**Background**

We run support services in care homes and sheltered flats, and we build our own field equipment. Our staff need a mobile assistant robot with a camera mast that follows people at a slow walk and sees what they do at tables. We will build two a year. Our workshop does general metalwork and electronics. Local suppliers cast, mould, print, cut, weld, machine and coat to order.

**Goals**

- Follow a person at 0.7 m/s or more, for 30 minutes on a charge.
- See all round from at least 1.2 m up, centred within 150 mm of the vertical axis about which the robot turns, so that pictures hardly shift in a turn. This view levels by hand, 20° each way.
- See in stereo from at least 0.85 m up, aimed by hand from level to 45° down, with the lenses 90 to 150 mm apart.
- Sense obstacles ahead and behind.
- Let staff move or replace cameras and frame parts with hand tools.

**Constraints**

- Width up to 600 mm, height up to 1,550 mm, mass up to 20 kg with computers. It must turn round within a 1,000 mm corridor.
- It carries two closed laptops, 318 x 252 x 37 and 329 x 263 x 30 mm, 5 kg together, on their own batteries.
- Cameras are in stock, 12 V, IEEE 1394: four boards 54 x 50 mm with wide lenses and two cased units 68 x 26 x 46 mm.
- 12 V supply; 70 W in steady running. Any driven wheel must bear 2 N m at peak.
- Dry indoor floors, carpet edges up to 5 mm, ramps up to 1 in 12. It must climb these and stand still on them.
- An emergency stop to IEC 60947-5-1, 0.8 to 1.1 m up, must bear a 200 N palm blow. From full speed the robot stops within 0.6 m, also when commands are lost.
- Parts and labour up to €5,000 a robot, without laptops and cameras.

# The design

## What the floor and the people ask

I take 16.9 kg in all, the sum of the parts, with the centre of mass about 290 mm up and 120 mm behind the drive axle (an estimate by groups).

- **Ramp:** 16.9 x 9.81 x sin 4.8° = 13.9 N, plus up to 15 N of drag, is 29 N.
- **Carpet edge:** each drive wheel carries about 56 N. A 102 mm wheel needs 56 N x 22 mm = 1.2 N m to climb 5 mm from rest.
- **A push at the head:** about 43 N m about the floor tips the robot backwards. That is 32 N at the upper lenses, and the mast must survive it. Forwards 166 N x 120 mm = 20 N m does it, or 15 N, and sideways no more: guard rollers, just high enough to clear carpet edges and the foot of a ramp, must widen the base ahead of the drive wheels and beside the caster, within 600 mm of width and the turning circle, their reach set by a push test. The model below still lacks these and the brakes and sensors asked for further on, and no robot may go among people without them.
- **Stop:** the resistor's peak of 2 m/s² and at least 13.9/16.9 = 0.8 from the holding brakes make 2.8 or more. Tipping forward takes 9.81 x 120/290 = 4.1 m/s², so even at their strongest the brakes must add well under 4.1 - 2 = 2.1, and a full-speed stop down a ramp must prove it.

## Turning in a corridor, and a mast that stays out of the way

| Choice | Option | Result |
|---|---|---|
| Drive | Two driven wheels, one caster | Turns about the axle's middle, in a circle of about 890 mm: chosen |
| | Steered axle, same 351 mm wheelbase | At 45° of lock the outer fixed wheel's face runs 553 mm from the turning centre, a circle of 1.1 m or more: too wide |
| | Four driven wheels | Two more gearmotors to pay for, and the tyres scrub sideways in every turn |
| Mast | Behind the deck, with a forward boom | Head 121 mm from the turning axis: chosen |
| | Behind the deck, straight | Head 371 mm from the axis: misses 150 |
| | In front of the deck | Moves the centre of mass about 50 mm forward, so 2.4 m/s² tips it: less than the stop's 2.8 |
| Frame | Slotted beams with connectors | Cameras move with a hex key: chosen |
| | Welded tube | Needs a jig for two robots a year, and nothing moves |

The cage is 320 x 266 x 160 mm, about the laptops' plan. They lie stacked on hook-and-loop pads. The battery lies on the lower spine and the control box hangs from the upper side rails, 8 mm above it.

## Drive

Each wheel has a bought 12 V brushed gearmotor with an encoder. The motors lie tail to tail under the front of the cage: 2 x 130 mm of length in 320.

| At each wheel | Needed | Given |
|---|---|---|
| Steady torque on the ramp | 29 N x 51 mm / 2 = 0.7 N m | 0.8 rated |
| Peak at a carpet edge | 1.2 N m | 2, limited at 5 A |
| Speed | 0.7 m/s | 150 rpm x 102 mm x π = 0.8 m/s |

Four stages of 28:12 give 29.6:1. The outer output bearing sits inside the 8 mm motor plate, close to the wheel. I estimate 980 N on it in a 3 g bump with a side push, against a static rating of 1,370 N. A turned adapter centres the wheel by its bearing seat and drives it through a pin. The caster carries about 54 N and is rated for 30 kg.

## Holding a tall mast on a small cage

The mast is three 320 mm beams, and a fourth makes the boom, so one saw setting serves all. The mast's foot is fixed to two tail beams, 134.6 mm apart in height. At 43 N m each takes 43/0.1346 = 320 N. Connectors held only by set screws shouldn't carry that, so bolted plates take it to the rear rails, and an M6 screw through each elbow takes it to the side rails. A steel sleeve keeps that screw's preload off the nylon.

Four bars splice each mast joint. At the lower joint the 32 N push gives 31 N m. If the two side bars took it alone, they would see about 265 MPa beside their holes, close to the yield of 6061-T6, so the front and rear bars would have to take a share, and that share would hang on set screws. A bolted 2 mm plate on each side of the mast therefore bridges this joint too. Its two screws in each beam are 40 mm apart, so half of the 31 N m puts 390 N on each screw, across the slot, and 119 MPa beside the plate's holes, against a yield of about 190 for 5052-H32.

The boom leans 47°. Both camera hinges are friction joints with a knurled nut. They hold an estimated 2.5 N m, against 0.6 from the tilted stereo rig. Screw, cap and nut turn as one, so aiming doesn't loosen the clamp, and lugs limit the travel to spare the cables.

## Stopping

A latching button and a 200 ms watchdog share the coil circuit of one relay. When it drops, it cuts both motor bridges and puts the motors on a 1 ohm, 100 W resistor. From 0.8 m/s on the level I expect a stop in about 0.3 m; the time-out adds 0.8 x 0.2 = 0.16 m. The resistor is bolted under the tail plate, which leads its heat into the rails.

The button stands on a 5 mm bracket. A 200 N blow on the mushroom's rim, 59.5 mm from the middle of the bracket's leg, gives 11.9 N m. At the upper screw hole, 40.5 x 5 mm of section, that is 71 MPa, against a yield of about 190.

## Making two a year for €5,000

A mould for 22 tees a year would never pay, so one print batch makes all connectors. Flat parts share one laser order.

| Pieces per robot | Material | Process | What it asks of the shape |
|---|---|---|---|
| 25 beams | 6063-T6 | Sawn stock; some ends tapped | One section, square cuts |
| 31 connectors and hinge parts, head core | PA12 | Powder printing | 0.25 mm play in slots, pilots for thread-forming screws |
| 20 plates, brackets, tray, box parts | 5052-H32 | Laser cut, some bent | 1.5 to 5 mm sheet, simple folds |
| 10 splice bars, 2 stereo rails | 6061-T6 | Sawn and milled | Stock flat bar |
| 2 motor plates | 6061-T6 | Milled | Pilot and holes in one set-up |
| 2 wheel adapters, 2 caps | 6061-T6 | Turned | Diameters to fit the wheel's seats |
| Controller board | FR4 | Etched and soldered | Flat, 100 x 92 x 1.6 mm |

Gearmotors, wheels, caster, battery, switchgear, infrared rangers and fasteners are bought.

## Cables that must follow two hinges

The three camera cables run down behind the mast to a card in the upper laptop. They slide in their wire ties, and coils at the lower mast plate give slack for both hinges. Motor leads go up the right side to the control box. The stop button's leads run down behind the mast.

## Assembly and service

Connectors and T-nuts go into the slots before the frames close. Then come the lower frame, posts, battery, and the upper frame with the tested control box. Tails, mast foot, caster and drives follow; then mast, cameras, laptops and cables. The box comes out sideways once its leads and four ear screws are undone. Sprung T-nuts stay put in upright slots.

## Check against the brief

| Target | Verdict |
|---|---|
| 0.7 m/s | Met: 0.8 |
| 30 minutes | To be tested: at the full 70 W, 5.8 A, I count on 60% of 7 Ah, about 43 minutes |
| All-round view: 1.2 m up, within 150 mm, 20° each way | Met with the head level, if the stock lenses see over 90°: 1.36 m; 121 mm; travel 28° and 32°. Not sure when tilted back by 20°: 149 mm leaves 1 for the play in the bend, which must lean a degree or two more |
| Stereo: 0.85 m up, level to 45° down, 90 to 150 mm | Met: 0.91 m at 45° down, 7.5° up to 52.5° down, 76 to 184 mm along the rails' slots, set at 92 |
| Obstacles ahead and behind | Partly missed: rangers overlook low things, drops and what stands between their beams; scanners close to the floor and rangers looking down, at both ends, must see beyond the stopping distance |
| Hand tools | Met: hex keys, spanners and a screwdriver undo the camera and frame screws |
| Width 600, height 1,550 mm | Met: about 495 with the cable loops on the right; 1,380, or 1,390 with the head tilted |
| 20 kg | Met so far: 16.9 by the sum of the parts, which leaves 3.1 for the parts still lacking |
| 1,000 mm corridor | Met: about 890, out to the ends of the wire ties |
| Laptops and stock cameras | Met: the deck carries both laptops, and the mast all six cameras, at the sizes given |
| 12 V, 70 W | Met so far: motors 55, cameras 7, electronics about 2 W; the added sensors and brake coils must keep within the 6 W left |
| 2 N m at a wheel | To be tested: the motor gives it at 5 A, but two set screws must hold it on the shaft |
| 5 mm edges | To be tested for grip |
| Climb 1 in 12 | Not shown yet: 0.74 of the 0.8 N m rated rests on a guessed drag, and at 20 kg all 0.8 is used; measure the drag with the lacking parts on, and fit a stronger gearmotor if it takes more |
| Stand on 1 in 12 | Missed: no holding brake, and resistor braking fades under about 0.12 m/s, since the bridges' diodes take 1.4 of the 9.5 V that the motors give at 0.8, so it creeps; spring-applied brakes on both motor shafts must drop with the relay, hold more than the ramp's 13.9 N, as the added parts weigh too, and stay too weak to tip the robot |
| Stop button's height and standard | Met: top at 996 mm; the parts list asks for a button to the standard |
| 200 N blow | Met in the bracket; only the grip of its two screws keeps it from sliding down the mast's slot, so their torque must be set and tried with such a blow; a steady push of about that size can tip the robot, which the guard rollers must prevent |
| Stop in 0.6 m | To be tested on the level: about 0.3, or 0.46 with lost commands. Missed down a ramp, where it creeps on; the brakes must end that |
| €5,000 | Not costed: suppliers' prices and workshop hours must be added up before release; stock beams, printed connectors and shared laser work serve it |

The grip of the set screws in the mast splices and the bend also needs a pull test before anyone leans on the mast.

design.py (build123d, millimetres) builds the pieces and their assembly, and ends with product, the parts list, where each made piece names the folder of its shop programs. Its other words: bodies: what moves as one, the first standing still; joins: how the copies of a body hold; joints: a tree, each at 0 in the pose drawn; stops: copies that meet at the end of a range; couples: gears, screws, belts and cables; rolls: how it runs on the floor; cables: drawn only; order: each copy with the way it comes from, and how far; show: about six seconds of the product at work; along: threaded on before the wire is fixed; yearly: how many are made in a year; spec: the ratings, loads, sizes and flows of such a product; drives: what moves each axis. Part 1 of 4:

FILE: design.py
"""Indoor assistant robot: T-slot cage on two driven wheels and a caster, with a camera mast."""

from math import cos, radians, sin

from build123d import *


X, Y, Z = Vector(1, 0, 0), Vector(0, 1, 0), Vector(0, 0, 1)  # to the robot's left, rearward, up
ON_BASE = (Align.CENTER, Align.CENTER, Align.MIN)
UNDER_TOP = (Align.CENTER, Align.CENTER, Align.MAX)
SIDES = (1, -1)  # left, right
CLEAR = {3: 3.4, 4: 4.5, 5: 5.5, 6: 6.6}  # clearance holes
PITCH = {3: 0.5, 4: 0.7, 5: 0.8, 6: 1.0}

# Beam: one-inch T-slot section with 6.5 slots
BEAM = 25.4
HALF = BEAM / 2
BEAM_R, SLOT_R = 2, 0.5
SLOT, LIP, SLOT_INSIDE, SLOT_DEPTH = 6.5, 2.2, 14.2, 8.2
WEB_OFFSET = 1.6  # half a diagonal web, measured along a face
BEAM_BORE, BEAM_TAPPED = 5, 12  # M6 core size

# Cage
CAGE_W, CAGE_L, CAGE_H, CAGE_Z = 320, 266, 160, 82
CROSS_RAIL, SIDE_RAIL, POST = CAGE_W - 2 * BEAM, CAGE_L - 2 * BEAM, CAGE_H - 2 * BEAM
SIDE_X, REAR_Y, REAR_POST_Y = CAGE_W / 2 - HALF, CAGE_L - HALF, 199
DECK_Z = CAGE_Z + CAGE_H
LOWER_Z, UPPER_Z = CAGE_Z + HALF, DECK_Z - HALF
TAIL = 126

# Mast, boom and stereo arm
MAST_BEAM, MAST_Y = 320, CAGE_L + TAIL + HALF
BOOM_LEAN, BEND_ROOT = 47, 1.2
ARM, ARM_RISE, ARM_SCREWS = 84, 22.5, (48, 75)
STEREO_PIVOT, STEREO_TILT = (0, 294, 887), 5
STUB = 25

# Connectors: T-shaped tongues slide into the slots, and set screws jack them against the lips
TONGUE, SHORT_TONGUE, TONGUE_PLAY, TONGUE_HEAD, LEAD_IN = 25, 22, 0.25, 12, 0.6
NECK = SLOT - 2 * TONGUE_PLAY
SET_D, SET_L, SET_AT = 4, 8, 13
TONGUE_SCREW_D, SET_PILOT = 3, 2.5
TEE_EAR = 10
GUSSET_REACH, GUSSET_RISE, GUSSET_WEB, GUSSET_RIM, GUSSET_SET = 54, 56, 5.4, (5, 8), 7
ELBOW_RECESS_D, SLEEVE_D, SLEEVE_L, M6_WASHER_T = 12.6, 8, 15, 1.6  # an M6 screw holds each elbow to its side rail; a steel sleeve keeps the preload off the nylon
SPLICE_L, SPLICE_W, SPLICE_T, SPLICE_SINK, SPLICE_LEAD = 50, 10, 5, 0.5, (3, 1)  # the head clears the slot's flanks by 0.4
SPLICE_PITCH, SPLICE_COUNT, SPLICE_EYE = 7, 6, 3
SPLICE_ROW = [SPLICE_PITCH * (k - (SPLICE_COUNT - 1) / 2) for k in range(SPLICE_COUNT)]
SPLICE_HOLES = (SPLICE_ROW[0], SPLICE_ROW[-1])
CAP_T, CAP_KEY, CAP_LUG, CAP_LUG_PITCH = 1.6, 4, (6, 9.6, 3), 19

# Camera hinges: the half's spigot runs through the eye and keys a cap, so screw, cap and nut turn as one, and aiming leaves the clamp as it is
HINGE_REACH, HINGE_BASE, HINGE_SET, HINGE_HOLE, HINGE_RECESS = 16, 6, 8, 4.5, (9.6, 5.5)
SPIGOT_D, SPIGOT_FLATS, SPIGOT_KEY, SPIGOT_PLAY, EYE_RECESS = 11, 8, 3.5, 0.4, (16, 6)
HINGE_RIM, HINGE_RELIEF = 1.5, 0.5  # rims and cap hold 2.5 N m under a finger-tight, greased nut, against 0.6 of the tilted rig
HINGE_CAP_D, HINGE_CAP_Z = EYE_RECESS[0] - 2 * TONGUE_PLAY, HALF - EYE_RECESS[1]
PIVOT_WASHER_T, WAVE_WASHER_T, KNURL_D, KNURL_H, KNURL_COLLAR = 0.8, 0.5, 16, 4, (8, 0.5)
HINGE_TRAVEL = (-75, -15)  # of the stub against the beam that carries it
STOP_INSIDE, STOP_ANGLE, STOP_H = 7.5, 70, 3.5  # a lug of each half runs in a groove of the other

# Plates
PLATE_T, PLATE_R = 2, 3
ARM_PLATE_Z, ARM_PLATE_PITCH = 866, 55
ARM_PLATE = [(-71, 18), (-37, 2), (7, 12), (28, 2), (30, -11), (10, -66), (0, -70), (-17, -62), (-45, -23), (-81, -5)]
ARM_PLATE_EYES, ARM_PLATE_SLOT = [(20, -6), (-15, -3), (-15, -19)], [(-24, -33), (-14, -49)]
MAST_PLATE_ZS, MAST_PLATE_SCREWS = (465, 790), (10, 27)
MAST_PLATE = [(41, 0), (41, -23), (8, -72), (-8, -72), (-41, -23), (-41, 0)]
MAST_PLATE_EYE, MAST_PLATE_SLOT = (26.5, -13), [(25, -32), (18, -41), (13, -51)]
BRACKET_Z, BRACKET_R = 113, 2
BRACKET_CHEEK = [(-4, 0), (-28, 0), (-47, 17), (-17, 55), (-4, 55)]  # forward of the post's rear face, and up
BRACKET_FLANGE = [(-4, 0), (-24, 0), (-24, 71), (-17, 71), (-4, 55)]  # inboard of the post's outer face, and up
BRACKET_POST_Z, BRACKET_FLANGE_Z, BRACKET_STAY = 37, 47, (7, 20)
SPACER_L = HALF - GUSSET_WEB / 2

# The mast's foot: bolted plates take the push that tips the robot, 43 N m at most, to the rear rails, and the elbows' screws pass it to the side rails
TAIL_RISE, FOOT_ARM, STRIP, KNEE = (CAGE_H - BEAM) / 2, 60, 10, 25  # a strip reaches STRIP to each side of its screws
RAIL_SCREW_X, TAIL_SCREWS = 45, (32, 62)  # from the middle of the rear rail
FOOT_SCREWS = [(y, s * TAIL_RISE) for y in (0, -FOOT_ARM) for s in SIDES]
RAIL_SCREWS = [(s * RAIL_SCREW_X, 0) for s in SIDES]
JOINT_SCREWS = (-76, -36, 36, 76)  # from the lower mast joint, past the splice bars' ends; a plate on each side takes the joint's 31 N m

# Stop button, upright at hand height on the mast's right side, behind the stereo rig, with room for a palm
BUTTON_AT, BUTTON_Z = (42, 8), 966  # out from the mast's face, and rearward; its panel's height
BUTTON_HOLE, BUTTON_THREAD, BUTTON_TABS = 22.3, (22, 14), (5, -40)  # 22 mm panel hole of IEC 60947-5-1
MUSHROOM_D, MUSHROOM_Z, MUSHROOM_STEM, BUTTON_NECK = 40, (19, 30), 16, 14
SHELF_T, SHELF_R, SHELF_W, SHELF_LEG, SHELF_SCREWS = 5, 6.5, 46, 50, (25, 41)  # its bracket; the screws lie so far under the panel

# Braking resistor, bolted under the tail plate, which leads its heat into the rails
RESISTOR, RESISTOR_BODY, RESISTOR_FOOT, RESISTOR_AT = (65, 47.5, 24), 27, 3.7, (66, 48)  # aluminium-housed, 100 W; its place from the middle of the rear rail
RESISTOR_PITCH, RESISTOR_HOLE, RESISTOR_LUG = (35, 37), 4.4, (41, 12, 6)  # a lug's eye: from the middle, from the base, and the lug's width
RESISTOR_HOLES = [(a * RESISTOR_PITCH[0] / 2, b * RESISTOR_PITCH[1] / 2) for a in SIDES for b in SIDES]

# Drive
WHEEL_D, WHEEL_W, RIM_D, BOSS_D, SPOKES, SPOKE_W, POCKET_DEPTH = 102, 24, 68, 28, 12, 4.4, 8
SEAT_D, SEAT_L, HUB_BORE = 22, 7, 16  # the wheel's two 608 bearing seats
AXLE_Y, AXLE_Z = 34, WHEEL_D / 2
MOTOR_PLATE_T, MOTOR_PLATE_R, EDGE_BREAK = 8, 3, 0.3
MOTOR_PLATE = [(-32, -32), (-32, 34), (18, 56), (96, 56), (96, 40), (78, 8), (34, -32)]
MOTOR_PLATE_SCREWS = [(y, LOWER_Z - AXLE_Z) for y in (54, 81)]
MOTOR_PLATE_EYE = (71, 30)
FLANGE_PITCH, EAR_D, EAR_T, PILOT_D, PILOT_H = 52, 9, 6, 26, 7.5
FLANGE_HOLES = [(a * FLANGE_PITCH / 2, b * FLANGE_PITCH / 2) for a, b in ((-1, -1), (-1, 1), (1, 1), (1, -1))]
GEARHEAD_D, GEARHEAD_L, CAN_D, CAN_L, END_CAP_L = 54, 28, 48, 88, 14
CAN_WALL = 3  # the magnets' flux returns through it
SHAFT_D, SHAFT_L, SHAFT_FLAT = 8, 24, 0.5
OUTPUT_BEARING = (22, 7)  # 608, the outer one inside the motor plate: 980 N at a 3 g bump with a side push, of 1370 N static rating
BEARING_SHOULDER = 19  # the gearhead's bore between the two bearings, which bears on their outer rings
SHAFT_RING, SHAFT_GROOVE = (11, 0.8), (7.6, 0.9)  # retaining ring DIN 471 8 x 0.8 and its groove, outside the outer bearing
MODULE, PINION_Z, GEAR_Z, GEAR_GAP, GEAR_TOP, GEAR_PIN, GEARHEAD_WALL = 0.7, 12, 28, 0.3, -9.5, 4, 2
GEAR_WIDTHS = (6, 3.5, 2.5, 2.5)  # from the output inward, case-hardened: 200 MPa at the roots and 1150 on the flanks at 2 N m
GEAR_CENTRES = MODULE * (PINION_Z + GEAR_Z) / 2
ROTOR_SHAFT, ARMATURE_D, ARMATURE_L, ARMATURE_TOP, COMMUTATOR_D, BRUSH_Z = 5, 33, 46, -45, 12, -103
ROTOR_PASSAGE = 13  # through the gearhead's rear wall and the encoder board, which back the rotor bearings' outer rings
TAPE_W, TAPE_ZS, RATING_FIELD = 19, (-70, -97), (26, 32)
ADAPTER_GAP, ADAPTER_D, ADAPTER_T, ADAPTER_SHANK, ADAPTER_PLAY, CHAMFER = 1, 42, 9, 9.5, 0.04, 0.5
ADAPTER_BORE, ADAPTER_PREDRILL, ADAPTER_TAPPED, ADAPTER_WELL = 16, (7.8, 16.5), 10.5, (4.5, 8)
DRIVE_PIN_D, DRIVE_PIN_L, DRIVE_PIN_R, DRIVE_PIN_WALL = 4, 16, 17, 0.8
SINK = {5: 11.2, 6: 13.44}  # heads of ISO 10642
TYRE_SEAM = (0.8, 0.3)

# Caster, under the tail
CASTER_Y, CASTER_TRAIL, CASTER_WHEEL_D, CASTER_WHEEL_W = 385, 22, 60, 22
CASTER_TOP, CASTER_PITCH, CASTER_SHEET, CASTER_RACE_D, CASTER_CROWN_Z, CASTER_AXLE = 50, 38, 2, 40, 66, 6
CASTER_PLATE_T, CASTER_PLATE_W, CASTER_PLATE_SCREWS = 4, 54, (TAIL_SCREWS[0], 92)
CASTER_H = CAGE_Z - CASTER_PLATE_T

# Stereo rig
RAIL_L, RAIL_W, RAIL_T, CHANNEL_W, CHANNEL_DEPTH, RAIL_SLOT = 294, 25, 13, 10, 5, (30, 120)
CAMERA_W, CAMERA_D, CAMERA_H, CAMERA_X, CAMERA_SCREWS, BASELINE = 68, 26, 46, 56, 36, 92
LENS_L, LENS_D, LENS_THREAD = 33, 33, 25.4  # C mount, 1 inch by 32
LENS_LOCKS = [(90, 10), (270, 2)]  # round the lens, and along it
SHELL_W, SHELL_T, SHELL_L, PLUG_L = 11, 5.4, 8, 34  # six-pin IEEE 1394
PLUG_FIT = 0.04

# Panoramic head
CORE, CORE_H, CORE_BODY, CORE_WALL, CORE_FLOOR, CORE_BOSS_H, CORE_WINDOW = 63, 56, 57, 2.5, 3, 6.5, (30, 26)
CAMERA_BOARD_W, CAMERA_BOARD_H, PCB_T, CAMERA_BOARD_R, CAMERA_BOARD_Z = 54, 50, 1.6, 31, 29.5
CAMERA_BOARD_HOLES, CAMERA_PILOT = (46, 42), 1.7
BOARD_LENS_Y, BOARD_LENS_L, BOARD_SOCKET, BOARD_HEADER = 9.5, 27, (-27, -11, 6), (14, -6, 15)
DAUGHTER_HOLES = [(10, -18), (10, -9), (19, -8), (23, -4), (21, 1)]
BOARD_PASSIVES = [(-2, 21.5, 4, 2), (14, 21, 3, 2), (-23.5, 12, 2, 3), (-10.5, -12, 2, 3), (-12, -21.5, 4, 2)]  # middle, columns and rows of each field

# Laptops and battery
PAD_L, PAD_W, PAD_T = 50, 22, 3
LOWER_LAPTOP, LOWER_LAPTOP_Y, LOWER_LID = (318, 252, 37), 116, 14
UPPER_LAPTOP, UPPER_LAPTOP_Y, UPPER_LID = (329, 263, 30), 123.5, 13
LOWER_LATCH_X, UPPER_LATCH_X, LAPTOP_HINGES, LAPTOP_HINGE_W = 100, 103, (-138, 146), 10
LOWER_GRILLE, UPPER_SCREW_XS = (30, 4), (-52, 16, 108)  # slots and their pitch; screws in the front edge
VGA_Y, LAPTOP_USB = 105, (-60, 12)
RJ45, RJ45_BOOT, LOWER_LAN, UPPER_LAN = (11.7, 8, 13), 18, (-10, 12), (-80, 9)
CARD_Y, CARD_Z, CARD_SIZE, CARD_HEAD, CARD_PORTS = -65, 8, (80, 54, 5), (33, 56, 20), (-17, 0, 17)  # CardBus type II
BATTERY, BATTERY_AT, BATTERY_R, BATTERY_TABS, BATTERY_LID, BATTERY_SEAM = (94, 151, 65), (-10, 143), 2, (14, 50), 7, 21
BATTERY_MARKS = ((-55, -37), 18)  # along it, and up
TRAY_PLAY, TRAY_R, TRAY_LIP, TRAY_WAIST, TRAY_PADS, TRAY_SCREWS = 0.5, 2, 12, 8, (26, 48), (-55, 0, 55)
TRAY_SIDE_LIP, TRAY_END_LIP = (-15, 40), (-BATTERY_AT[0], 24)  # middle and width
STRAP_W, STRAP_T, STRAP_Y = 25, 1.2, 165
INLINE_FUSE, INLINE_FUSE_AT, INLINE_FUSE_END = (30, 14, 12), (-19, 38), 21  # on the battery's lid

# Control box, hung upside down under the deck by two ears
BOX_Y, BOX_W, BOX_L, BOX_T, BOX_R, BOX_WALL, BOX_EAR, COVER_GAP = 125, 170, 100, 1.5, 1.5, 28.5, 44, 0.5
BOX_SCREWS = [(s * SIDE_X, y) for s in SIDES for y in (-12, 12)]
COVER_PILLARS = [(-76, s * 15) for s in SIDES]
CHASSIS_W = BOX_W - 2 * BOX_T - 2
BOARD_W, BOARD_L, BOARD_X, BOARD_R, STANDOFF_H, STANDOFF_D, PILLAR_H = 100, 92, 31, 2, 8, 4.2, 20
BOARD_HOLE, USB_LEGS = 3.2, (12.04, 10.29, 2.3)  # USB B shell: legs apart, behind the mouth, their holes
BOARD_HOLES = [(a * 45, b * 41) for a in SIDES for b in SIDES]
BOARD_TOP = STANDOFF_H + PCB_T
COVER_Z = BOARD_TOP + PILLAR_H
PANEL_Z, SWITCH_X, FUSE_X, JACK_X, GROMMET_X = 16, -45, -46, -70, -68
SWITCH_HOLE, FUSE_HOLE, JACK_HOLE, GROMMET_HOLE, GROMMET_BORE = (19.2, 12.9), 12.5, 8.2, 10, 4.6
VENTS = (9, 3, 50, 8)  # count, width, length, pitch
SOCKET_SIZES = {"Motor": (32.5, 12, 8.6), "Power": (12.2, 12, 8.6), "Ranger": (10, 11.5, 6), "Stop": (7.5, 11.5, 6), "USB": (12, 16, 11)}  # wide, deep, high
PLUG_GRIP, WINDOW_Z = 10, (7.5, 22.5)
SOCKETS = {  # reference: kind, the mouth's place on the board, the way it faces (degrees from +y)
    "J1": ("Power", -BOARD_W / 2, -25, 90),
    "J2": ("Motor", BOARD_W / 2, -18, -90),
    "J3": ("Motor", BOARD_W / 2, 18, -90),
    "J4": ("Power", 28, BOARD_L / 2, 0),
    "J5": ("USB", -30, BOARD_L / 2, 0),
    "J6": ("Ranger", -10, BOARD_L / 2, 0),
    "J7": ("Ranger", 4, BOARD_L / 2, 0),
    "J8": ("Ranger", -34, -BOARD_L / 2, 180),
    "J9": ("Ranger", -21, -BOARD_L / 2, 180),
    "J10": ("Stop", 15, BOARD_L / 2, 0),
    "J12": ("Power", -8, -BOARD_L / 2, 180),
}

# Rangers: the front pair looks over the lower rail, beside the corner posts
RANGER_PITCH, RANGER_EAR, RANGER_FRONT_X, RANGER_FRONT_Z, RANGER_SOCKET, RANGER_PLUG = 37, 1.5, 110, 117, (0, 10, 4), (8, 3.6, 4)
RANGER_REAR_X, RANGER_BACKING = 80, (50, 20)  # a plate bridges the rail's slot under each rear ranger's ears
RANGER_PLATE = [(-39, -31), (-3, -31), (23.5, -7), (23.5, 6), (-23.5, 6), (-39, -13)]  # outboard of the ranger's middle, and up
RANGER_PLATE_SCREWS = [(x, LOWER_Z - RANGER_FRONT_Z) for x in (-30, -12)]


def frame(origin, z, x):
    return Location(Plane(origin, x_dir=x, z_dir=z))


def seat(angle, along):
    """On a beam's face, over the slot that looks that way: z outward, x along the beam."""
    return Rot(0, 0, angle) * frame((HALF, 0, along), X, Z)


def corner_seats(arm, others):
    return [frame(arm * (HALF + SET_AT) - other * HALF, -other, arm) for other in others]


# Where the set screws sit in each connector
CORNER_SEATS = corner_seats(X, (Y, Z)) + corner_seats(Y, (X, Z)) + corner_seats(Z, (X, Y))
ELBOW_SEATS = corner_seats(X, (Y, Z, -Z)) + corner_seats(Y, (X, Z, -Z))
TEE_SEATS = [Pos(HALF + TEE_EAR / 2, 0, 0), seat(180, SET_AT)]
GUSSET_SEATS = [Pos(HALF + GUSSET_REACH - GUSSET_SET, 0, 0), seat(0, GUSSET_RISE - GUSSET_SET), seat(180, SET_AT)]
BEND_TOP = Pos(0, -HALF, BEND_ROOT) * Rot(BOOM_LEAN, 0, 0) * Pos(0, HALF, 0)
BEND_SEATS = [seat(a, -SET_AT) for a in range(0, 360, 90)] + [BEND_TOP * seat(a, SET_AT) for a in range(0, 360, 90)]
HINGE_SEATS = [seat(a, -HINGE_REACH - HINGE_SET) for a in (90, 270)]
ADAPTER_SEATS = [Rot(0, 0, a) * frame((ADAPTER_D / 2, 0, ADAPTER_T / 2), X, Z) for a in (0, 90)]
ARM_FRAME = Pos(*STEREO_PIVOT) * Rot(90 - ARM_RISE, 0, 0)
ARM_PLATE_SCREWS = [(0, 0), (0, -ARM_PLATE_PITCH)] + [
    (STEREO_PIVOT[1] + t * cos(radians(ARM_RISE)) - MAST_Y, STEREO_PIVOT[2] - t * sin(radians(ARM_RISE)) - ARM_PLATE_Z) for t in ARM_SCREWS
]
BRACKET_HOLES = [(-HALF, BRACKET_POST_Z), (-BEAM - BRACKET_STAY[0], BRACKET_STAY[1])]


# ---------------------------------------------------------------- beams


def beam_section():
    inner, floor, wide = HALF - LIP, HALF - SLOT_DEPTH, SLOT_INSIDE / 2
    flank = [(HALF + 1, SLOT / 2), (inner, SLOT / 2), (inner, wide), (wide + WEB_OFFSET, wide), (floor, floor - WEB_OFFSET)]
    with BuildSketch() as section:
        RectangleRounded(BEAM, BEAM, BEAM_R)
        with PolarLocations(0, 4):
            Polygon(*flank, *[(v, -u) for v, u in reversed(flank)], align=None, mode=Mode.SUBTRACT)
        fillet([v for v in section.vertices() if min(abs(v.X), abs(v.Y)) < HALF - BEAM_R - 1], SLOT_R)
        Circle(BEAM_BORE / 2, mode=Mode.SUBTRACT)
    return section.sketch


def beam(length, tapped=0):
    section = beam_section()
    with BuildPart() as part:
        extrude(section, amount=length)
        if tapped:
            with Locations((0, 0, length)):
                Hole(6 / 2, tapped)
    return part.part


def make_cross_rail():
    return beam(CROSS_RAIL)


def make_side_rail():
    return beam(SIDE_RAIL, BEAM_TAPPED)


def make_post():
    return beam(POST)


def make_half_post():
    return beam(POST / 2)


def make_tail():
    return beam(TAIL)


def make_mast_beam():
    return beam(MAST_BEAM)


def make_stereo_arm():
    return beam(ARM)


def make_stub():
    return beam(STUB, BEAM_TAPPED)


# ---------------------------------------------------------------- connectors


def tongue(length):
    """Fills the +x slot of a beam that stands on z = 0."""
    shoulder, floor, web = HALF - LIP - TONGUE_PLAY, HALF - SLOT_DEPTH + TONGUE_PLAY, WEB_OFFSET + 0.4
    flank = [(HALF - TONGUE_PLAY, NECK / 2), (shoulder, NECK / 2), (shoulder, TONGUE_HEAD / 2), (TONGUE_HEAD / 2 + web, TONGUE_HEAD / 2), (floor, floor - web)]
    with BuildPart() as part:
        with BuildSketch():
            Polygon(*[(v, -u) for v, u in flank], *reversed(flank), align=None)
        extrude(amount=length)
        chamfer(part.faces().sort_by(Axis.Z)[-1].edges(), LEAD_IN)
    return part.part


def set_screw_holes(seats, above=0):
    """Pilots, in which the screws form their own thread."""
    with BuildPart() as holes:
        with Locations(*[s * Pos(0, 0, -SLOT_DEPTH) for s in seats]):
            Cylinder(SET_PILOT / 2, SLOT_DEPTH + above, align=ON_BASE)
    return holes.part


def corner(arms, seats):
    finger, holes = tongue(TONGUE), set_screw_holes(seats)
    with BuildPart() as part:
        Box(BEAM, BEAM, BEAM)
        fillet([e for e in part.edges() if all(e.center().dot(arm) < HALF - 1 for arm in arms)], BEAM_R)
        with Locations(*[Location(Plane(arm * HALF, z_dir=arm)) * Rot(0, 0, 90 * k) for arm in arms for k in range(4)]):
            add(finger)
        add(holes, mode=Mode.SUBTRACT)
    return part.part


def make_corner():
    return corner((X, Y, Z), CORNER_SEATS)


def make_elbow():
    """Its x arm takes the side rail; it is turned over for the other side."""
    body = corner((X, Y), ELBOW_SEATS)
    with BuildPart() as part:
        add(body)
        with Locations(frame((-HALF, 0, 0), -X, Y)):
            CounterBoreHole(SLEEVE_D / 2 + TONGUE_PLAY, ELBOW_RECESS_D / 2, BEAM - SLEEVE_L)
    return part.part


def fork(foot_length, front_leg):
    """A foot for the slot of a rail whose face is z = 0, and two legs for the end of the beam that stands on it."""
    foot, long_leg, short_leg = tongue(foot_length), tongue(front_leg - TONGUE_PLAY), tongue(SHORT_TONGUE - TONGUE_PLAY)
    with BuildPart() as part:
        with Locations(frame((TONGUE_PLAY - HALF, 0, -HALF), X, Z)):
            add(foot)
        with Locations(Pos(0, 0, TONGUE_PLAY)):
            add(long_leg)
        with Locations(Pos(0, 0, TONGUE_PLAY) * Rot(0, 0, 180)):
            add(short_leg)
        with GridLocations(BEAM - SLOT_DEPTH, 0, 2, 1):
            Box(SLOT_DEPTH - 2 * TONGUE_PLAY, NECK, 2 * TONGUE_PLAY)
    return part.part


def make_tee():
    body, holes = fork(BEAM + TEE_EAR, SHORT_TONGUE), set_screw_holes(TEE_SEATS)
    with BuildPart() as part:
        add(body)
        add(holes, mode=Mode.SUBTRACT)
    return part.part


def make_gusset():
    body = fork(BEAM + GUSSET_REACH + 1, GUSSET_RISE + 1)
    holes = set_screw_holes(GUSSET_SEATS[:2], above=2 * GUSSET_SET), set_screw_holes(GUSSET_SEATS[2:])
    toe, top = (HALF + GUSSET_REACH, TONGUE_PLAY), (HALF + TONGUE_PLAY, GUSSET_RISE)
    rim = GUSSET_RIM[0] * 2**0.5
    with BuildPart() as part:
        add(body)
        with BuildSketch(Plane.XZ):
            Polygon((HALF - 1, -1), (toe[0], -1), toe, top, (HALF - 1, top[1]), align=None)
        extrude(amount=GUSSET_WEB / 2, both=True)
        with BuildSketch(Plane.XZ):
            Polygon((toe[0] - rim, toe[1]), toe, top, (top[0], top[1] - rim), align=None)
        extrude(amount=GUSSET_RIM[1] / 2, both=True)
        with Locations(frame((HALF + BRACKET_STAY[0], 0, BRACKET_Z + BRACKET_STAY[1] - LOWER_Z - HALF), Y, X)):
            Hole(CLEAR[5] / 2)
        for hole in holes:
            add(hole, mode=Mode.SUBTRACT)
    return part.part


def make_bend():
    finger, holes = tongue(TONGUE), set_screw_holes(BEND_SEATS)
    with BuildPart() as part:
        with BuildSketch(Plane.XY.offset(BEND_ROOT)):
            Rectangle(BEAM, BEAM)
        revolve(axis=Axis((0, -HALF, BEND_ROOT), X), revolution_arc=BOOM_LEAN)
        Box(BEAM, BEAM, BEND_ROOT, align=ON_BASE)
        with Locations(*[end * Rot(0, 0, 90 * k) for end in (Rot(180, 0, 0), BEND_TOP) for k in range(4)]):
            add(finger)
        add(holes, mode=Mode.SUBTRACT)
    return part.part


def sector(inside, outside, middle, angle):
    with BuildSketch() as shape:
        Circle(outside)
        Circle(inside, mode=Mode.SUBTRACT)
        Polygon((0, 0), *[(2 * outside * X).rotate(Axis.Z, middle + k * angle / 2) for k in (-1, 0, 1)], align=None, mode=Mode.INTERSECT)
    return shape.sketch


def knuckle():
    """Pivot along x; the knuckle takes the +x half of the beam's width."""
    finger, holes = tongue(SHORT_TONGUE), set_screw_holes(HINGE_SEATS)
    lug = sector(STOP_INSIDE, HALF - HINGE_RIM - 2 * TONGUE_PLAY, 90, STOP_ANGLE)
    groove = sector(STOP_INSIDE - 2 * TONGUE_PLAY, HALF - HINGE_RIM, 270 + sum(HINGE_TRAVEL) / 2, HINGE_TRAVEL[1] - HINGE_TRAVEL[0] + STOP_ANGLE)
    with BuildPart() as part:
        with BuildSketch(Plane.YZ):
            Circle(HALF)
            Rectangle(BEAM, HINGE_REACH, align=(Align.CENTER, Align.MAX))
        extrude(amount=HALF)
        fillet(part.faces().sort_by(Axis.X)[-1].edges().sort_by(Axis.Z)[1:], BEAM_R)
        with BuildSketch(Plane.XY.offset(-HINGE_REACH)):
            RectangleRounded(BEAM, BEAM, BEAM_R)
        extrude(amount=HINGE_BASE)
        with BuildSketch(Plane.YZ):  # the cradle in which the other half swings
            Circle(HALF + HINGE_RELIEF)
            Rectangle(BEAM + 2 * HINGE_RELIEF, BEAM, rotation=HINGE_TRAVEL[0], align=(Align.CENTER, Align.MIN))
        extrude(amount=HALF, dir=-X, mode=Mode.SUBTRACT)
        with Locations(*[Pos(0, 0, -HINGE_REACH) * Rot(180, 0, 0) * Rot(0, 0, a) for a in (90, 270)]):
            add(finger)
        with BuildSketch(Plane.YZ):
            Circle(HALF - HINGE_RIM)
        extrude(amount=HINGE_RELIEF, mode=Mode.SUBTRACT)
        extrude(Plane.YZ.offset(HINGE_RELIEF) * lug, amount=HINGE_RELIEF + STOP_H, dir=-X)
        extrude(Plane.YZ * groove, amount=HINGE_RELIEF + STOP_H, dir=X, mode=Mode.SUBTRACT)
        add(holes, mode=Mode.SUBTRACT)
    return part.part


def spigot_key(play):
    with BuildSketch() as key:
        Circle((SPIGOT_D + play) / 2)
        Rectangle(SPIGOT_FLATS + play, 2 * SPIGOT_D, mode=Mode.INTERSECT)
    return key.sketch


def make_hinge_half():
    body, key = knuckle(), spigot_key(0)
    with BuildPart() as part:
        add(body)
        with BuildSketch(Plane.YZ.offset(HINGE_RELIEF)):  # the spigot's shoulder stays clear of the cap
            Circle(SPIGOT_D / 2)
        extrude(amount=HINGE_CAP_Z, dir=-X)
        extrude(Plane.YZ * key, amount=HINGE_CAP_Z + SPIGOT_KEY, dir=-X)
        chamfer(part.faces().filter_by(Axis.X).sort_by_distance((-HINGE_CAP_Z - SPIGOT_KEY, 0, 0))[0].edges(), LEAD_IN)
        with Locations(frame((HALF, 0, 0), X, Y)):
            CounterBoreHole(HINGE_HOLE / 2, HINGE_RECESS[0] / 2, HINGE_RECESS[1])
    return part.part


def make_hinge_eye():
    body = knuckle()
    with BuildPart() as part:
        add(body)
        with Locations(frame((HALF, 0, 0), X, Y)):
            CounterBoreHole((SPIGOT_D + SPIGOT_PLAY) / 2, EYE_RECESS[0] / 2, EYE_RECESS[1])
    return part.part


def make_hinge_cap():
    key = spigot_key(SPIGOT_PLAY)
    with BuildPart() as part:
        Cylinder(HINGE_CAP_D / 2, EYE_RECESS[1], align=ON_BASE)
        chamfer(part.edges().filter_by(GeomType.CIRCLE), EDGE_BREAK)
        extrude(key, amount=SPIGOT_KEY + HINGE_RELIEF, mode=Mode.SUBTRACT)
        Hole(HINGE_HOLE / 2)
    return part.part


def make_stub_cap():
    """Two keys in the stub's slots and two lugs above keep what it carries from turning."""
    key = tongue(CAP_KEY)
    with BuildPart() as part:
        with BuildSketch():
            RectangleRounded(BEAM, BEAM, BEAM_R)
        extrude(amount=CAP_T)
        with Locations((0, 0, CAP_T)), GridLocations(CAP_LUG_PITCH, 0, 2, 1):
            Box(*CAP_LUG, align=ON_BASE)
        chamfer(part.edges().group_by(Axis.Z)[-1], LEAD_IN)
        with Locations(*[Rot(180, 0, 0) * Rot(0, 0, a) for a in (0, 180)]):
            add(key)
        Hole(CLEAR[6] / 2)
    return part.part


def splice_neck():
    """In plan, with a lead-in at each end."""
    end, side, (along, across) = SPLICE_L / 2, NECK / 2, SPLICE_LEAD
    half = [(end - along, -side), (end, across - side), (end, side - across), (end - along, side)]
    with BuildSketch() as neck:
        Polygon(*half, *[(-x, -y) for x, y in half], align=None)
    return neck.sketch


def make_splice_bar():
    """Its top is z = 0, a little under the beam's face."""
    neck, rebate = splice_neck(), LIP - SPLICE_SINK
    with BuildPart() as part:
        with Locations((0, 0, -rebate)):
            Box(SPLICE_L, SPLICE_W, SPLICE_T - rebate, align=UNDER_TOP)
        extrude(neck, amount=rebate, dir=-Z)
        with Locations(*[(x, 0) for x in SPLICE_HOLES]):
            Hole(SET_D / 2)
        with Locations(*[(x, 0) for x in SPLICE_ROW[1:-1]]):
            Hole(SPLICE_EYE / 2)
    return part.part


# ---------------------------------------------------------------- plates


def rounded_outline(points, radius):
    with BuildSketch() as outline:
        Polygon(*points, align=None)
        fillet(outline.vertices(), radius)
    return outline.sketch


def make_arm_plate():
    outline = rounded_outline(ARM_PLATE[::-1], PLATE_R)
    with BuildPart() as part:
        with BuildSketch():
            add(outline)
            with Locations(*ARM_PLATE_SCREWS, *ARM_PLATE_EYES):
                Circle(CLEAR[5] / 2, mode=Mode.SUBTRACT)
            SlotCenterPoint(tuple((a + b) / 2 for a, b in zip(*ARM_PLATE_SLOT)), ARM_PLATE_SLOT[1], 6, mode=Mode.SUBTRACT)
        extrude(amount=PLATE_T)
    return part.part


def make_mast_plate():
    outline = rounded_outline(MAST_PLATE[::-1], PLATE_R)
    with BuildPart() as part:
        with BuildSketch():
            add(outline)
            with Locations(*[(0, -z) for z in MAST_PLATE_SCREWS], *[(s * MAST_PLATE_EYE[0], MAST_PLATE_EYE[1]) for s in SIDES]):
                Circle(CLEAR[5] / 2, mode=Mode.SUBTRACT)
            for s in SIDES:
                SlotArc(Edge.make_three_point_arc(*[(s * x, y) for x, y in MAST_PLATE_SLOT]), 7, mode=Mode.SUBTRACT)
        extrude(amount=PLATE_T)
    return part.part


def bracket_leaf(points):
    """One leaf of the post bracket, from the start of the bend outward."""
    with BuildSketch() as leaf:
        Polygon((-BRACKET_R, points[-1][1]), *points[::-1], (-BRACKET_R, 0), align=None)
        fillet([v for v in leaf.vertices() if v.X < points[0][0] - 1], PLATE_R)
    return leaf.sketch


def make_left_bracket():
    """Wraps the outer rear corner of a rear post, which lies on the z axis."""
    cheek, flange = bracket_leaf(BRACKET_CHEEK), bracket_leaf(BRACKET_FLANGE)
    with BuildPart() as part:
        with BuildSketch(Plane.YZ):
            add(cheek)
            with Locations(*BRACKET_HOLES):
                Circle(CLEAR[5] / 2, mode=Mode.SUBTRACT)
        extrude(amount=PLATE_T, dir=X)
        with BuildSketch(Plane.XZ):
            add(flange)
            with Locations((-HALF, BRACKET_FLANGE_Z)):
                Circle(CLEAR[5] / 2, mode=Mode.SUBTRACT)
        extrude(amount=PLATE_T, dir=Y)
        with BuildSketch(Plane.XZ.offset(BRACKET_R)):
            Rectangle(PLATE_T, BRACKET_CHEEK[-1][1], align=Align.MIN)
        revolve(axis=Axis((-BRACKET_R, -BRACKET_R, 0), Z), revolution_arc=90)
    return part.part


def make_right_bracket():
    left = make_left_bracket()
    with BuildPart() as part:
        mirror(left, Plane.YZ)
    return part.part


def make_tail_plate():  # a tee on rear rail and tail, filled out on the left as the braking resistor's heat sink
    left, rear = (middle + size / 2 + PLATE_R for middle, size in zip(RESISTOR_AT, RESISTOR))
    bar = RAIL_SCREW_X + STRIP
    outline = rounded_outline([(left, -STRIP), (left, rear), (-STRIP, rear), (-STRIP, STRIP + KNEE), (-STRIP - KNEE, STRIP), (-bar, STRIP), (-bar, -STRIP)], PLATE_R)
    with BuildPart() as part:
        with BuildSketch():
            add(outline)
            with Locations(*RAIL_SCREWS, *[(0, y) for y in TAIL_SCREWS]):
                Circle(CLEAR[5] / 2, mode=Mode.SUBTRACT)
            with Locations(RESISTOR_AT), Locations(*RESISTOR_HOLES):
                Circle(CLEAR[4] / 2, mode=Mode.SUBTRACT)
        extrude(amount=PLATE_T)
    return part.part


SHELF_CORNER = SHELF_R + SHELF_T


def stop_shelf():
    """The stop bracket's top, from the end of the bend outward; x runs from the mast's face."""
    with BuildSketch() as shelf:
        with Locations((SHELF_CORNER, 0)):
            Rectangle(BUTTON_AT[0] - SHELF_CORNER, SHELF_W, align=(Align.MIN, Align.CENTER))
        with Locations((BUTTON_AT[0], 0)):
            Circle(SHELF_W / 2)
            Circle(BUTTON_HOLE / 2, mode=Mode.SUBTRACT)
    return shelf.sketch


def stop_leg():
    """Its leg, from the end of the bend downward; x is the height over the top."""
    with BuildSketch() as leg:
        with Locations((-SHELF_CORNER, 0)):
            Rectangle(SHELF_LEG - SHELF_CORNER, SHELF_W, align=(Align.MAX, Align.CENTER))
        fillet(leg.vertices().group_by(Axis.X)[0], PLATE_R)
        with Locations(*[(-drop, BUTTON_AT[1]) for drop in SHELF_SCREWS]):
            Circle(CLEAR[5] / 2, mode=Mode.SUBTRACT)
    return leg.sketch


def make_stop_bracket():
    shelf, leg = stop_shelf(), stop_leg()
    with BuildPart() as part:
        extrude(shelf, amount=SHELF_T, dir=-Z)
        extrude(Plane((0, 0, 0), x_dir=Z, z_dir=-X) * leg, amount=SHELF_T, dir=X)
        with BuildSketch(Plane.XY.offset(-SHELF_CORNER)):
            Rectangle(SHELF_T, SHELF_W, align=(Align.MIN, Align.CENTER))
        revolve(axis=Axis((SHELF_CORNER, 0, -SHELF_CORNER), Y), revolution_arc=90)
    return part.part


def make_caster_plate():
    half, swivel = CASTER_PLATE_W / 2, CASTER_Y - REAR_Y
    side = [(RAIL_SCREW_X + STRIP, -STRIP), (RAIL_SCREW_X + STRIP, STRIP), (STRIP + KNEE, STRIP), (STRIP, STRIP + KNEE)]
    side += [(STRIP, TAIL_SCREWS[-1]), (half, CASTER_PLATE_SCREWS[-1]), (half, swivel + half)]
    outline = rounded_outline(side + [(-x, y) for x, y in reversed(side)], PLATE_R)
    with BuildPart() as part:
        with BuildSketch():
            add(outline)
            with Locations((0, swivel)), GridLocations(CASTER_PITCH, CASTER_PITCH, 2, 2):
                Circle(CLEAR[4] / 2, mode=Mode.SUBTRACT)
            with Locations(*RAIL_SCREWS, *[(0, y) for y in CASTER_PLATE_SCREWS]):
                Circle(CLEAR[5] / 2, mode=Mode.SUBTRACT)
        extrude(amount=CASTER_PLATE_T)
    return part.part


def make_foot_plate():  # on the side of the mast, with an arm along each tail
    top, under, tip = TAIL_RISE + STRIP, TAIL_RISE - STRIP, -FOOT_ARM - STRIP
    upper = [(STRIP, top), (tip, top), (tip, under), (-STRIP - KNEE, under), (-STRIP, under - KNEE)]
    outline = rounded_outline(upper + [(x, -y) for x, y in reversed(upper)], PLATE_R)
    with BuildPart() as part:
        with BuildSketch():
            add(outline)
            with Locations(*FOOT_SCREWS):
                Circle(CLEAR[5] / 2, mode=Mode.SUBTRACT)
        extrude(amount=PLATE_T)
    return part.part


def make_joint_plate():  # on the side of the mast, across its lower joint
    with BuildPart() as part:
        with BuildSketch():
            RectangleRounded(2 * STRIP, 2 * (JOINT_SCREWS[-1] + STRIP), PLATE_R)
            with Locations(*[(0, z) for z in JOINT_SCREWS]):
                Circle(CLEAR[5] / 2, mode=Mode.SUBTRACT)
        extrude(amount=PLATE_T)
    return part.part


def make_ranger_plate():  # turned over for the other side
    outline = rounded_outline(RANGER_PLATE, PLATE_R)
    with BuildPart() as part:
        with BuildSketch():
            add(outline)
            with GridLocations(RANGER_PITCH, 0, 2, 1):
                Circle(STANDOFF_D / 2, mode=Mode.SUBTRACT)
            with Locations(*RANGER_PLATE_SCREWS):
                Circle(CLEAR[5] / 2, mode=Mode.SUBTRACT)
        extrude(amount=PLATE_T)
    return part.part


def make_ranger_backing():
    with BuildPart() as part:
        with BuildSketch():
            RectangleRounded(*RANGER_BACKING, PLATE_R)
            with GridLocations(RANGER_PITCH, 0, 2, 1):
                Circle(CLEAR[3] / 2, mode=Mode.SUBTRACT)
        extrude(amount=PLATE_T)
    return part.part


TRAY_W, TRAY_L = (size + 2 * (TRAY_PLAY - TRAY_R) for size in BATTERY[:2])
TRAY_LIPS = [(frame((s * TRAY_W / 2, TRAY_SIDE_LIP[0], 0), Z, s * X), TRAY_SIDE_LIP[1]) for s in SIDES]  # where each bend begins, x outward, and its width
TRAY_LIPS += [(frame((TRAY_END_LIP[0], s * TRAY_L / 2, 0), Z, s * Y), TRAY_END_LIP[1]) for s in SIDES]


def tray_floor():
    with BuildSketch() as floor:
        RectangleRounded(TRAY_W, TRAY_L, PLATE_R)
        with Locations(*[(s * TRAY_W / 2, STRAP_Y - BATTERY_AT[1]) for s in SIDES]):  # the strap's waist
            RectangleRounded(2 * TRAY_WAIST, STRAP_W + 2, 1, mode=Mode.SUBTRACT)
        with Locations(*[(-BATTERY_AT[0], y) for y in TRAY_SCREWS]):
            Circle(CLEAR[3] / 2, mode=Mode.SUBTRACT)
    return floor.sketch


def make_battery_tray():  # four lips keep the battery from sliding
    floor, rise = tray_floor(), TRAY_R + PLATE_T
    with BuildSketch() as lip:
        with Locations((0, rise)):
            Circle(rise)
            Circle(TRAY_R, mode=Mode.SUBTRACT)
        Rectangle(rise, rise, align=Align.MIN, mode=Mode.INTERSECT)
        with Locations((TRAY_R, rise)):
            Rectangle(PLATE_T, TRAY_LIP - rise, align=Align.MIN)
    with BuildPart() as part:
        extrude(floor, amount=PLATE_T)
        for place, width in TRAY_LIPS:
            extrude(place * (Plane.XZ * lip.sketch), amount=width / 2, both=True)
    return part.part


# ---------------------------------------------------------------- drive


def turned(*profile):
    """A solid of revolution about z, from (radius, z) points."""
    with BuildPart() as part:
        with BuildSketch(Plane.XZ):
            Polygon(*profile, align=None)
        revolve(axis=Axis.Z)
    return part.part


def ring(outside, inside, bottom, top):
    return turned((inside / 2, bottom), (outside / 2, bottom), (outside / 2, top), (inside / 2, top))


def make_motor_plate():
    outline = rounded_outline(MOTOR_PLATE[::-1], MOTOR_PLATE_R)
    with BuildPart() as part:
        extrude(outline, amount=MOTOR_PLATE_T)
        Hole(PILOT_D / 2, 2 * MOTOR_PLATE_T)
        chamfer(part.edges().group_by(Axis.Z)[0] + part.edges().group_by(Axis.Z)[-1], EDGE_BREAK)
        with Locations(*FLANGE_HOLES, MOTOR_PLATE_EYE):
            Hole(CLEAR[4] / 2)
        with Locations(*MOTOR_PLATE_SCREWS):
            Hole(CLEAR[5] / 2)
    return part.part


def adapter_profile():
    flange, seat_r, shank = ADAPTER_D / 2, (SEAT_D - ADAPTER_PLAY) / 2, HUB_BORE / 2 - 0.2
    shoulder = ADAPTER_T + SEAT_L - CHAMFER
    end = ADAPTER_T + SEAT_L + ADAPTER_SHANK
    return [
        (flange - CHAMFER, 0), (flange, CHAMFER), (flange, ADAPTER_T - CHAMFER), (flange - CHAMFER, ADAPTER_T), (seat_r, ADAPTER_T),
        (seat_r, shoulder - CHAMFER), (seat_r - CHAMFER, shoulder), (shank, shoulder), (shank, end - CHAMFER), (shank - CHAMFER, end),
    ]


def make_wheel_adapter():
    profile = adapter_profile()
    end, (drill, drilled) = profile[-1][1], ADAPTER_PREDRILL
    with BuildPart() as part:
        with BuildSketch(Plane.XZ):
            Polygon(
                (SHAFT_D / 2 + CHAMFER, 0), *profile, (5 / 2, end), (5 / 2, drilled + 0.3 * (drill - 5)),
                (drill / 2, drilled), (drill / 2, ADAPTER_BORE), (SHAFT_D / 2, ADAPTER_BORE), (SHAFT_D / 2, CHAMFER), align=None,
            )
        revolve(axis=Axis.Z)
        with Locations(*ADAPTER_SEATS):
            CounterBoreHole(SET_D / 2, ADAPTER_WELL[0] / 2, ADAPTER_WELL[1], ADAPTER_D / 2 - 1)
        with Locations((-DRIVE_PIN_R, 0, ADAPTER_T)):
            Hole(DRIVE_PIN_D / 2)
    return part.part


def make_wheel_cap():
    radius = (SEAT_D - ADAPTER_PLAY) / 2
    with BuildPart() as part:
        Cylinder(radius, SEAT_L, align=ON_BASE)
        chamfer(part.edges().filter_by(GeomType.CIRCLE), CHAMFER)
        with Locations((0, 0, SEAT_L)):
            CounterSinkHole(CLEAR[5] / 2, SINK[5] / 2, counter_sink_angle=90)
    return part.part


def make_wheel_hub():
    with BuildPart() as part:
        Cylinder(RIM_D / 2, WHEEL_W)
        for s in SIDES:
            with BuildSketch(Plane.XY.offset(s * WHEEL_W / 2)):
                Circle(RIM_D / 2 - 3)
                Circle(BOSS_D / 2, mode=Mode.SUBTRACT)
                with PolarLocations(RIM_D / 4, SPOKES, start_angle=180 / SPOKES):
                    Rectangle(RIM_D / 2, SPOKE_W, mode=Mode.SUBTRACT)
                Circle(SEAT_D / 2)
            extrude(amount=POCKET_DEPTH, dir=-s * Z, mode=Mode.SUBTRACT)
        Cylinder(SEAT_D / 2, WHEEL_W - 2 * SEAT_L)
        Hole(HUB_BORE / 2)
    return part.part

def make_tyre():
    rim, crown, side = RIM_D / 2, WHEEL_D / 2, WHEEL_W / 2
    with BuildPart() as part:
        with BuildSketch(Plane.XZ):
            with Locations((rim, 0)):
                Ellipse(crown - rim, side)
                Rectangle(crown, WHEEL_W, align=(Align.MAX, Align.CENTER), mode=Mode.SUBTRACT)
            with Locations((crown, 0)):  # the mould's trimmed seam
                Rectangle(2 * TYRE_SEAM[1], TYRE_SEAM[0], mode=Mode.SUBTRACT)
        revolve(axis=Axis.Z)
    return part.part


# The gearmotor's parts share one frame: z = 0 is the mounting face, the shaft points to +z, the lead to +x.
CAN_END = -GEARHEAD_L - CAN_L
STAGES = len(GEAR_WIDTHS)
STAGE_TOPS = [GEAR_TOP - sum(GEAR_WIDTHS[:k]) - k * GEAR_GAP for k in range(STAGES)]
GEAR_STACK = GEAR_TOP - STAGE_TOPS[-1] + GEAR_WIDTHS[-1]
BEARING_ZS = (GEAR_TOP + 1, PILOT_H - OUTPUT_BEARING[1])
CLUSTERS = {"Slow cluster": GEAR_CENTRES, "Middle cluster": 0, "Fast cluster": GEAR_CENTRES}  # and how far each lies off the axis
PINION_R, GEAR_R = MODULE * PINION_Z / 2 - 0.05, MODULE * GEAR_Z / 2 - 0.05  # the bought gears are drawn without teeth, as pitch cylinders


def make_gearhead():
    shoulder = ring(OUTPUT_BEARING[0], BEARING_SHOULDER, BEARING_ZS[0] + OUTPUT_BEARING[1], BEARING_ZS[1])
    with BuildPart() as part:
        Cylinder(GEARHEAD_D / 2, GEARHEAD_L, align=UNDER_TOP)
        fillet(part.edges().sort_by(Axis.Z)[0], 2)
        with BuildSketch():
            for angle in (45, 135):
                SlotCenterToCenter(FLANGE_PITCH * 2**0.5, EAR_D, rotation=angle)
        extrude(amount=-EAR_T)
        with BuildSketch():
            RectangleRounded(FLANGE_PITCH + EAR_D, FLANGE_PITCH + EAR_D, EAR_D / 2)
        extrude(amount=-2)
        Cylinder((PILOT_D - 0.03) / 2, PILOT_H, align=ON_BASE)
        with Locations(*FLANGE_HOLES):
            Hole(4 / 2)
        with Locations((0, 0, GEAR_TOP + 0.5)):  # gear room
            Cylinder(GEARHEAD_D / 2 - GEARHEAD_WALL, GEAR_STACK + 1, align=UNDER_TOP, mode=Mode.SUBTRACT)
        Hole(OUTPUT_BEARING[0] / 2, -GEAR_TOP)
        Hole(ROTOR_PASSAGE / 2)
        add(shoulder)
        with Locations((GEAR_CENTRES, 0, GEAR_TOP + 1)):
            Cylinder((GEAR_PIN - 0.04) / 2, GEAR_STACK + 2, align=UNDER_TOP)
    return part.part


def make_output_bearing():  # 608, shielded
    return ring(OUTPUT_BEARING[0], SHAFT_D + 0.04, 0, OUTPUT_BEARING[1])


def make_output_shaft():  # with its gear
    tail, under = STAGE_TOPS[3] + GEAR_GAP, GEAR_TOP - GEAR_WIDTHS[0]
    with BuildPart() as part:
        with BuildSketch(Plane.XZ):
            r = (SHAFT_D - 0.02) / 2
            Polygon(
                (0, tail), ((GEAR_PIN - 0.04) / 2, tail), ((GEAR_PIN - 0.04) / 2, under), (GEAR_R, under), (GEAR_R, GEAR_TOP),
                (r + 1, GEAR_TOP), (r + 1, GEAR_TOP + 0.9), (r, GEAR_TOP + 0.9), (r, SHAFT_L - CHAMFER), (r - CHAMFER, SHAFT_L), (0, SHAFT_L), align=None,
            )
            with Locations((SHAFT_GROOVE[0] / 2, PILOT_H)):
                Rectangle(r, SHAFT_GROOVE[1], align=Align.MIN, mode=Mode.SUBTRACT)
        revolve(axis=Axis.Z)
        with Locations((SHAFT_D - SHAFT_FLAT, 0, MOTOR_PLATE_T + ADAPTER_GAP)):
            Box(SHAFT_D, SHAFT_D, SHAFT_L, align=ON_BASE, mode=Mode.SUBTRACT)
    return part.part


def make_shaft_ring():  # drawn closed and without its lugs
    top = PILOT_H + SHAFT_GROOVE[1]
    return ring(SHAFT_RING[0], SHAFT_GROOVE[0], top - SHAFT_RING[1], top)


def cluster_gear(stage):  # pinion above, wheel below
    step = GEAR_WIDTHS[stage] + GEAR_GAP
    bottom = -step - GEAR_WIDTHS[stage + 1]
    return turned((GEAR_PIN / 2, bottom), (GEAR_R, bottom), (GEAR_R, -step), (PINION_R, -step), (PINION_R, 0), (GEAR_PIN / 2, 0))


def make_motor_can():
    r, top = CAN_D / 2, -GEARHEAD_L
    return turned((r - CAN_WALL, CAN_END), (r, CAN_END), (r, top), (8, top), (8, top - 6), (10, top - 6), (10, top - 3), (r - CAN_WALL, top - 3))


def make_magnet():
    with BuildPart() as part:
        with BuildSketch(Plane.XZ):
            with Locations((ARMATURE_D / 2 + 0.5, ARMATURE_TOP + 2)):
                Rectangle(CAN_D / 2 - CAN_WALL - ARMATURE_D / 2 - 0.5, ARMATURE_L + 4, align=(Align.MIN, Align.MAX))
        revolve(axis=Axis.Z, revolution_arc=130)
    return part.part


def make_rotor_bearing():  # 625
    return ring(16, ROTOR_SHAFT + 0.04, 0, 5)


def make_armature():  # pinion, slotted stack, windings, commutator and encoder disc
    shaft, stack, low, top, disc = ROTOR_SHAFT / 2, ARMATURE_D / 2, ARMATURE_TOP - ARMATURE_L, STAGE_TOPS[3], CAN_END - 5
    with BuildPart() as part:
        with BuildSketch(Plane.XZ):
            Polygon(
                (0, disc - 1), (14, disc - 1), (14, disc), (shaft, disc), (shaft, CAN_END + 5.1), (shaft + 1, CAN_END + 5.1),
                (shaft + 1, BRUSH_Z - 4), (COMMUTATOR_D / 2, BRUSH_Z - 4), (COMMUTATOR_D / 2, low - 7),
                (stack - 5, low - 7), (stack - 3, low), (stack, low), (stack, ARMATURE_TOP), (stack - 3, ARMATURE_TOP), (stack - 5, ARMATURE_TOP + 7),
                (shaft + 1, ARMATURE_TOP + 7), (shaft + 1, -GEARHEAD_L - 5.1), (shaft, -GEARHEAD_L - 5.1), (shaft, GEAR_TOP - GEAR_STACK), (PINION_R, GEAR_TOP - GEAR_STACK), (PINION_R, top), (0, top), align=None,
            )
        revolve(axis=Axis.Z)
        with BuildSketch(Plane.XY.offset(low)):
            with PolarLocations(stack, 7):
                Rectangle(5, 2)
        extrude(amount=ARMATURE_L, mode=Mode.SUBTRACT)
    return part.part


def make_brush_bell():  # end shield with two brushes
    with BuildPart() as part:
        with Locations((0, 0, CAN_END)):
            Cylinder(CAN_D / 2 - CAN_WALL, 5, align=ON_BASE)
            with GridLocations(0, COMMUTATOR_D + 18, 1, 2):
                Box(7, 9, BRUSH_Z + 3 - CAN_END, align=ON_BASE)
        with Locations(*[(0, s * (COMMUTATOR_D / 2 + 2.55), BRUSH_Z) for s in SIDES]):
            Box(4, 5, 4)
        with Locations((0, 0, CAN_END)):
            Cylinder(8, 5, align=ON_BASE, mode=Mode.SUBTRACT)
    return part.part


def make_encoder_board():  # with its slotted sensor
    with BuildPart() as part:
        with Locations((0, 0, CAN_END)):
            Cylinder(CAN_D / 2 - 4, PCB_T, align=UNDER_TOP)
            Hole(ROTOR_PASSAGE / 2)
        with Locations((14, 0, CAN_END)):
            Box(9, 10, 9, align=UNDER_TOP)
        with Locations((0, 0, CAN_END - 4.5)):
            Cylinder(14.5, 2, align=UNDER_TOP, mode=Mode.SUBTRACT)
    return part.part


def make_encoder_cap():
    r, end = CAN_D / 2, CAN_END - END_CAP_L
    with BuildPart() as part:
        with BuildSketch(Plane.XZ):
            Polygon((0, end), (r - 1.5, end), (r, end + 1.5), (r, CAN_END - 0.6), (r - 0.6, CAN_END), (r - 2, CAN_END), (r - 2, end + 2), (0, end + 2), align=None)
            with Locations((r, end + 4)):  # seam of the end plate
                Rectangle(1, 0.8, mode=Mode.SUBTRACT)
        revolve(axis=Axis.Z)
        with BuildSketch(Plane.XY.offset(end)):  # field for the rating plate
            RectangleRounded(*RATING_FIELD, 1)
        extrude(amount=0.4, mode=Mode.SUBTRACT)
        with Locations(frame((r - 1, 0, CAN_END - END_CAP_L / 2), X, Z)):  # the lead's gland
            Cylinder(4.5, 4, align=ON_BASE)
    return part.part


def make_tape_wrap():
    return ring(CAN_D + 0.8, CAN_D + 0.04, -TAPE_W, 0)


# ---------------------------------------------------------------- caster (origin on the floor, under the swivel)


def make_caster_top():
    under = CASTER_H - CASTER_SHEET
    with BuildPart() as part:
        with BuildSketch(Plane.XY.offset(under)):
            RectangleRounded(CASTER_TOP, CASTER_TOP, 5)
            with GridLocations(CASTER_PITCH, CASTER_PITCH, 2, 2):
                Circle(CLEAR[4] / 2, mode=Mode.SUBTRACT)
        extrude(amount=CASTER_SHEET)
        with BuildSketch(Plane.XZ):  # ball race and riveted king pin
            race, crown = CASTER_RACE_D / 2, CASTER_CROWN_Z
            Polygon((0, crown - 2), (9, crown - 2), (9, crown - 0.1), (4.95, crown - 0.1), (4.95, crown + 6), (race - 2, crown + 6), (race, crown + 8), (race, under), (0, under), align=None)
        revolve(axis=Axis.Z)
    return part.part


def make_caster_fork():
    axle, inside, race = (CASTER_TRAIL, CASTER_WHEEL_D / 2), CASTER_WHEEL_W / 2 + 0.2, CASTER_RACE_D / 2
    with BuildPart() as part:
        with Locations((0, 0, CASTER_CROWN_Z)):
            Cylinder(race + 1, 6, align=ON_BASE)
        chamfer(part.edges().sort_by(Axis.Z)[-1], 2)
        Hole(5, CASTER_H)
        with BuildSketch(Plane.YZ):
            with Locations(axle):
                Circle(7)
            with Locations((0, CASTER_CROWN_Z)):
                Rectangle(32, 2)
            make_hull()
        extrude(amount=inside + CASTER_SHEET, both=True)
        with Locations((0, 0, CASTER_CROWN_Z)):
            Box(2 * inside, 100, CASTER_H, align=UNDER_TOP, mode=Mode.SUBTRACT)
        Hole(5, CASTER_H)
        with Locations(frame((0, *axle), X, Y)):
            Cylinder(CASTER_AXLE / 2 - 0.05, 2 * inside + 2)
        with Locations(*[frame((s * (inside + CASTER_SHEET), *axle), s * X, Y) for s in SIDES]):
            Cone(5, 4, 1.5, align=ON_BASE)
    return part.part


def make_caster_wheel():
    with BuildPart() as part:
        Cylinder(CASTER_WHEEL_D / 2, CASTER_WHEEL_W)
        fillet(part.edges().filter_by(GeomType.CIRCLE), 7)
        for s in SIDES:
            with BuildSketch(Plane.XY.offset(s * CASTER_WHEEL_W / 2)):
                Circle(19)
                Circle(7, mode=Mode.SUBTRACT)
            extrude(amount=5, dir=-s * Z, mode=Mode.SUBTRACT)
        Hole(CASTER_AXLE / 2)
    return part.part


# ---------------------------------------------------------------- stereo rig and head


RAIL_SINK = frame((0, 0, -RAIL_T), -Z, X)


def make_stereo_rail():
    """The channel, which hides the screw heads, is in the top face; the slots set the baseline."""
    with BuildPart() as part:
        Box(RAIL_L, RAIL_W, RAIL_T, align=UNDER_TOP)
        Box(RAIL_L, CHANNEL_W, CHANNEL_DEPTH, align=UNDER_TOP, mode=Mode.SUBTRACT)
        with BuildSketch():
            with GridLocations(sum(RAIL_SLOT), 0, 2, 1):
                SlotCenterToCenter(RAIL_SLOT[1] - RAIL_SLOT[0], CLEAR[4])
        extrude(amount=-RAIL_T, mode=Mode.SUBTRACT)
        with Locations(RAIL_SINK):
            CounterSinkHole(CLEAR[6] / 2, SINK[6] / 2, counter_sink_angle=90)
    return part.part


# Stereo camera: origin at the middle of its case, lens toward -y, socket toward +x
LENS_MOUNT = frame((BASELINE / 2 - CAMERA_X, -CAMERA_D / 2, 0), -Y, X)
CAMERA_PORT = frame((CAMERA_W / 2, 3, -2), X, Z)


def make_stereo_camera():
    with BuildPart() as part:
        Box(CAMERA_W, CAMERA_D, CAMERA_H)
        fillet(part.edges().filter_by(Axis.Z), 2)
        with Locations(LENS_MOUNT):
            Hole(LENS_THREAD / 2, 12)
        with Locations(CAMERA_PORT):
            Box(SHELL_W, SHELL_T, SHELL_L, align=UNDER_TOP, mode=Mode.SUBTRACT)
        with Locations(*[(a * CAMERA_SCREWS / 2, 0, b * CAMERA_H / 2) for a in SIDES for b in SIDES]):
            Hole(4 / 2, 8)
    return part.part
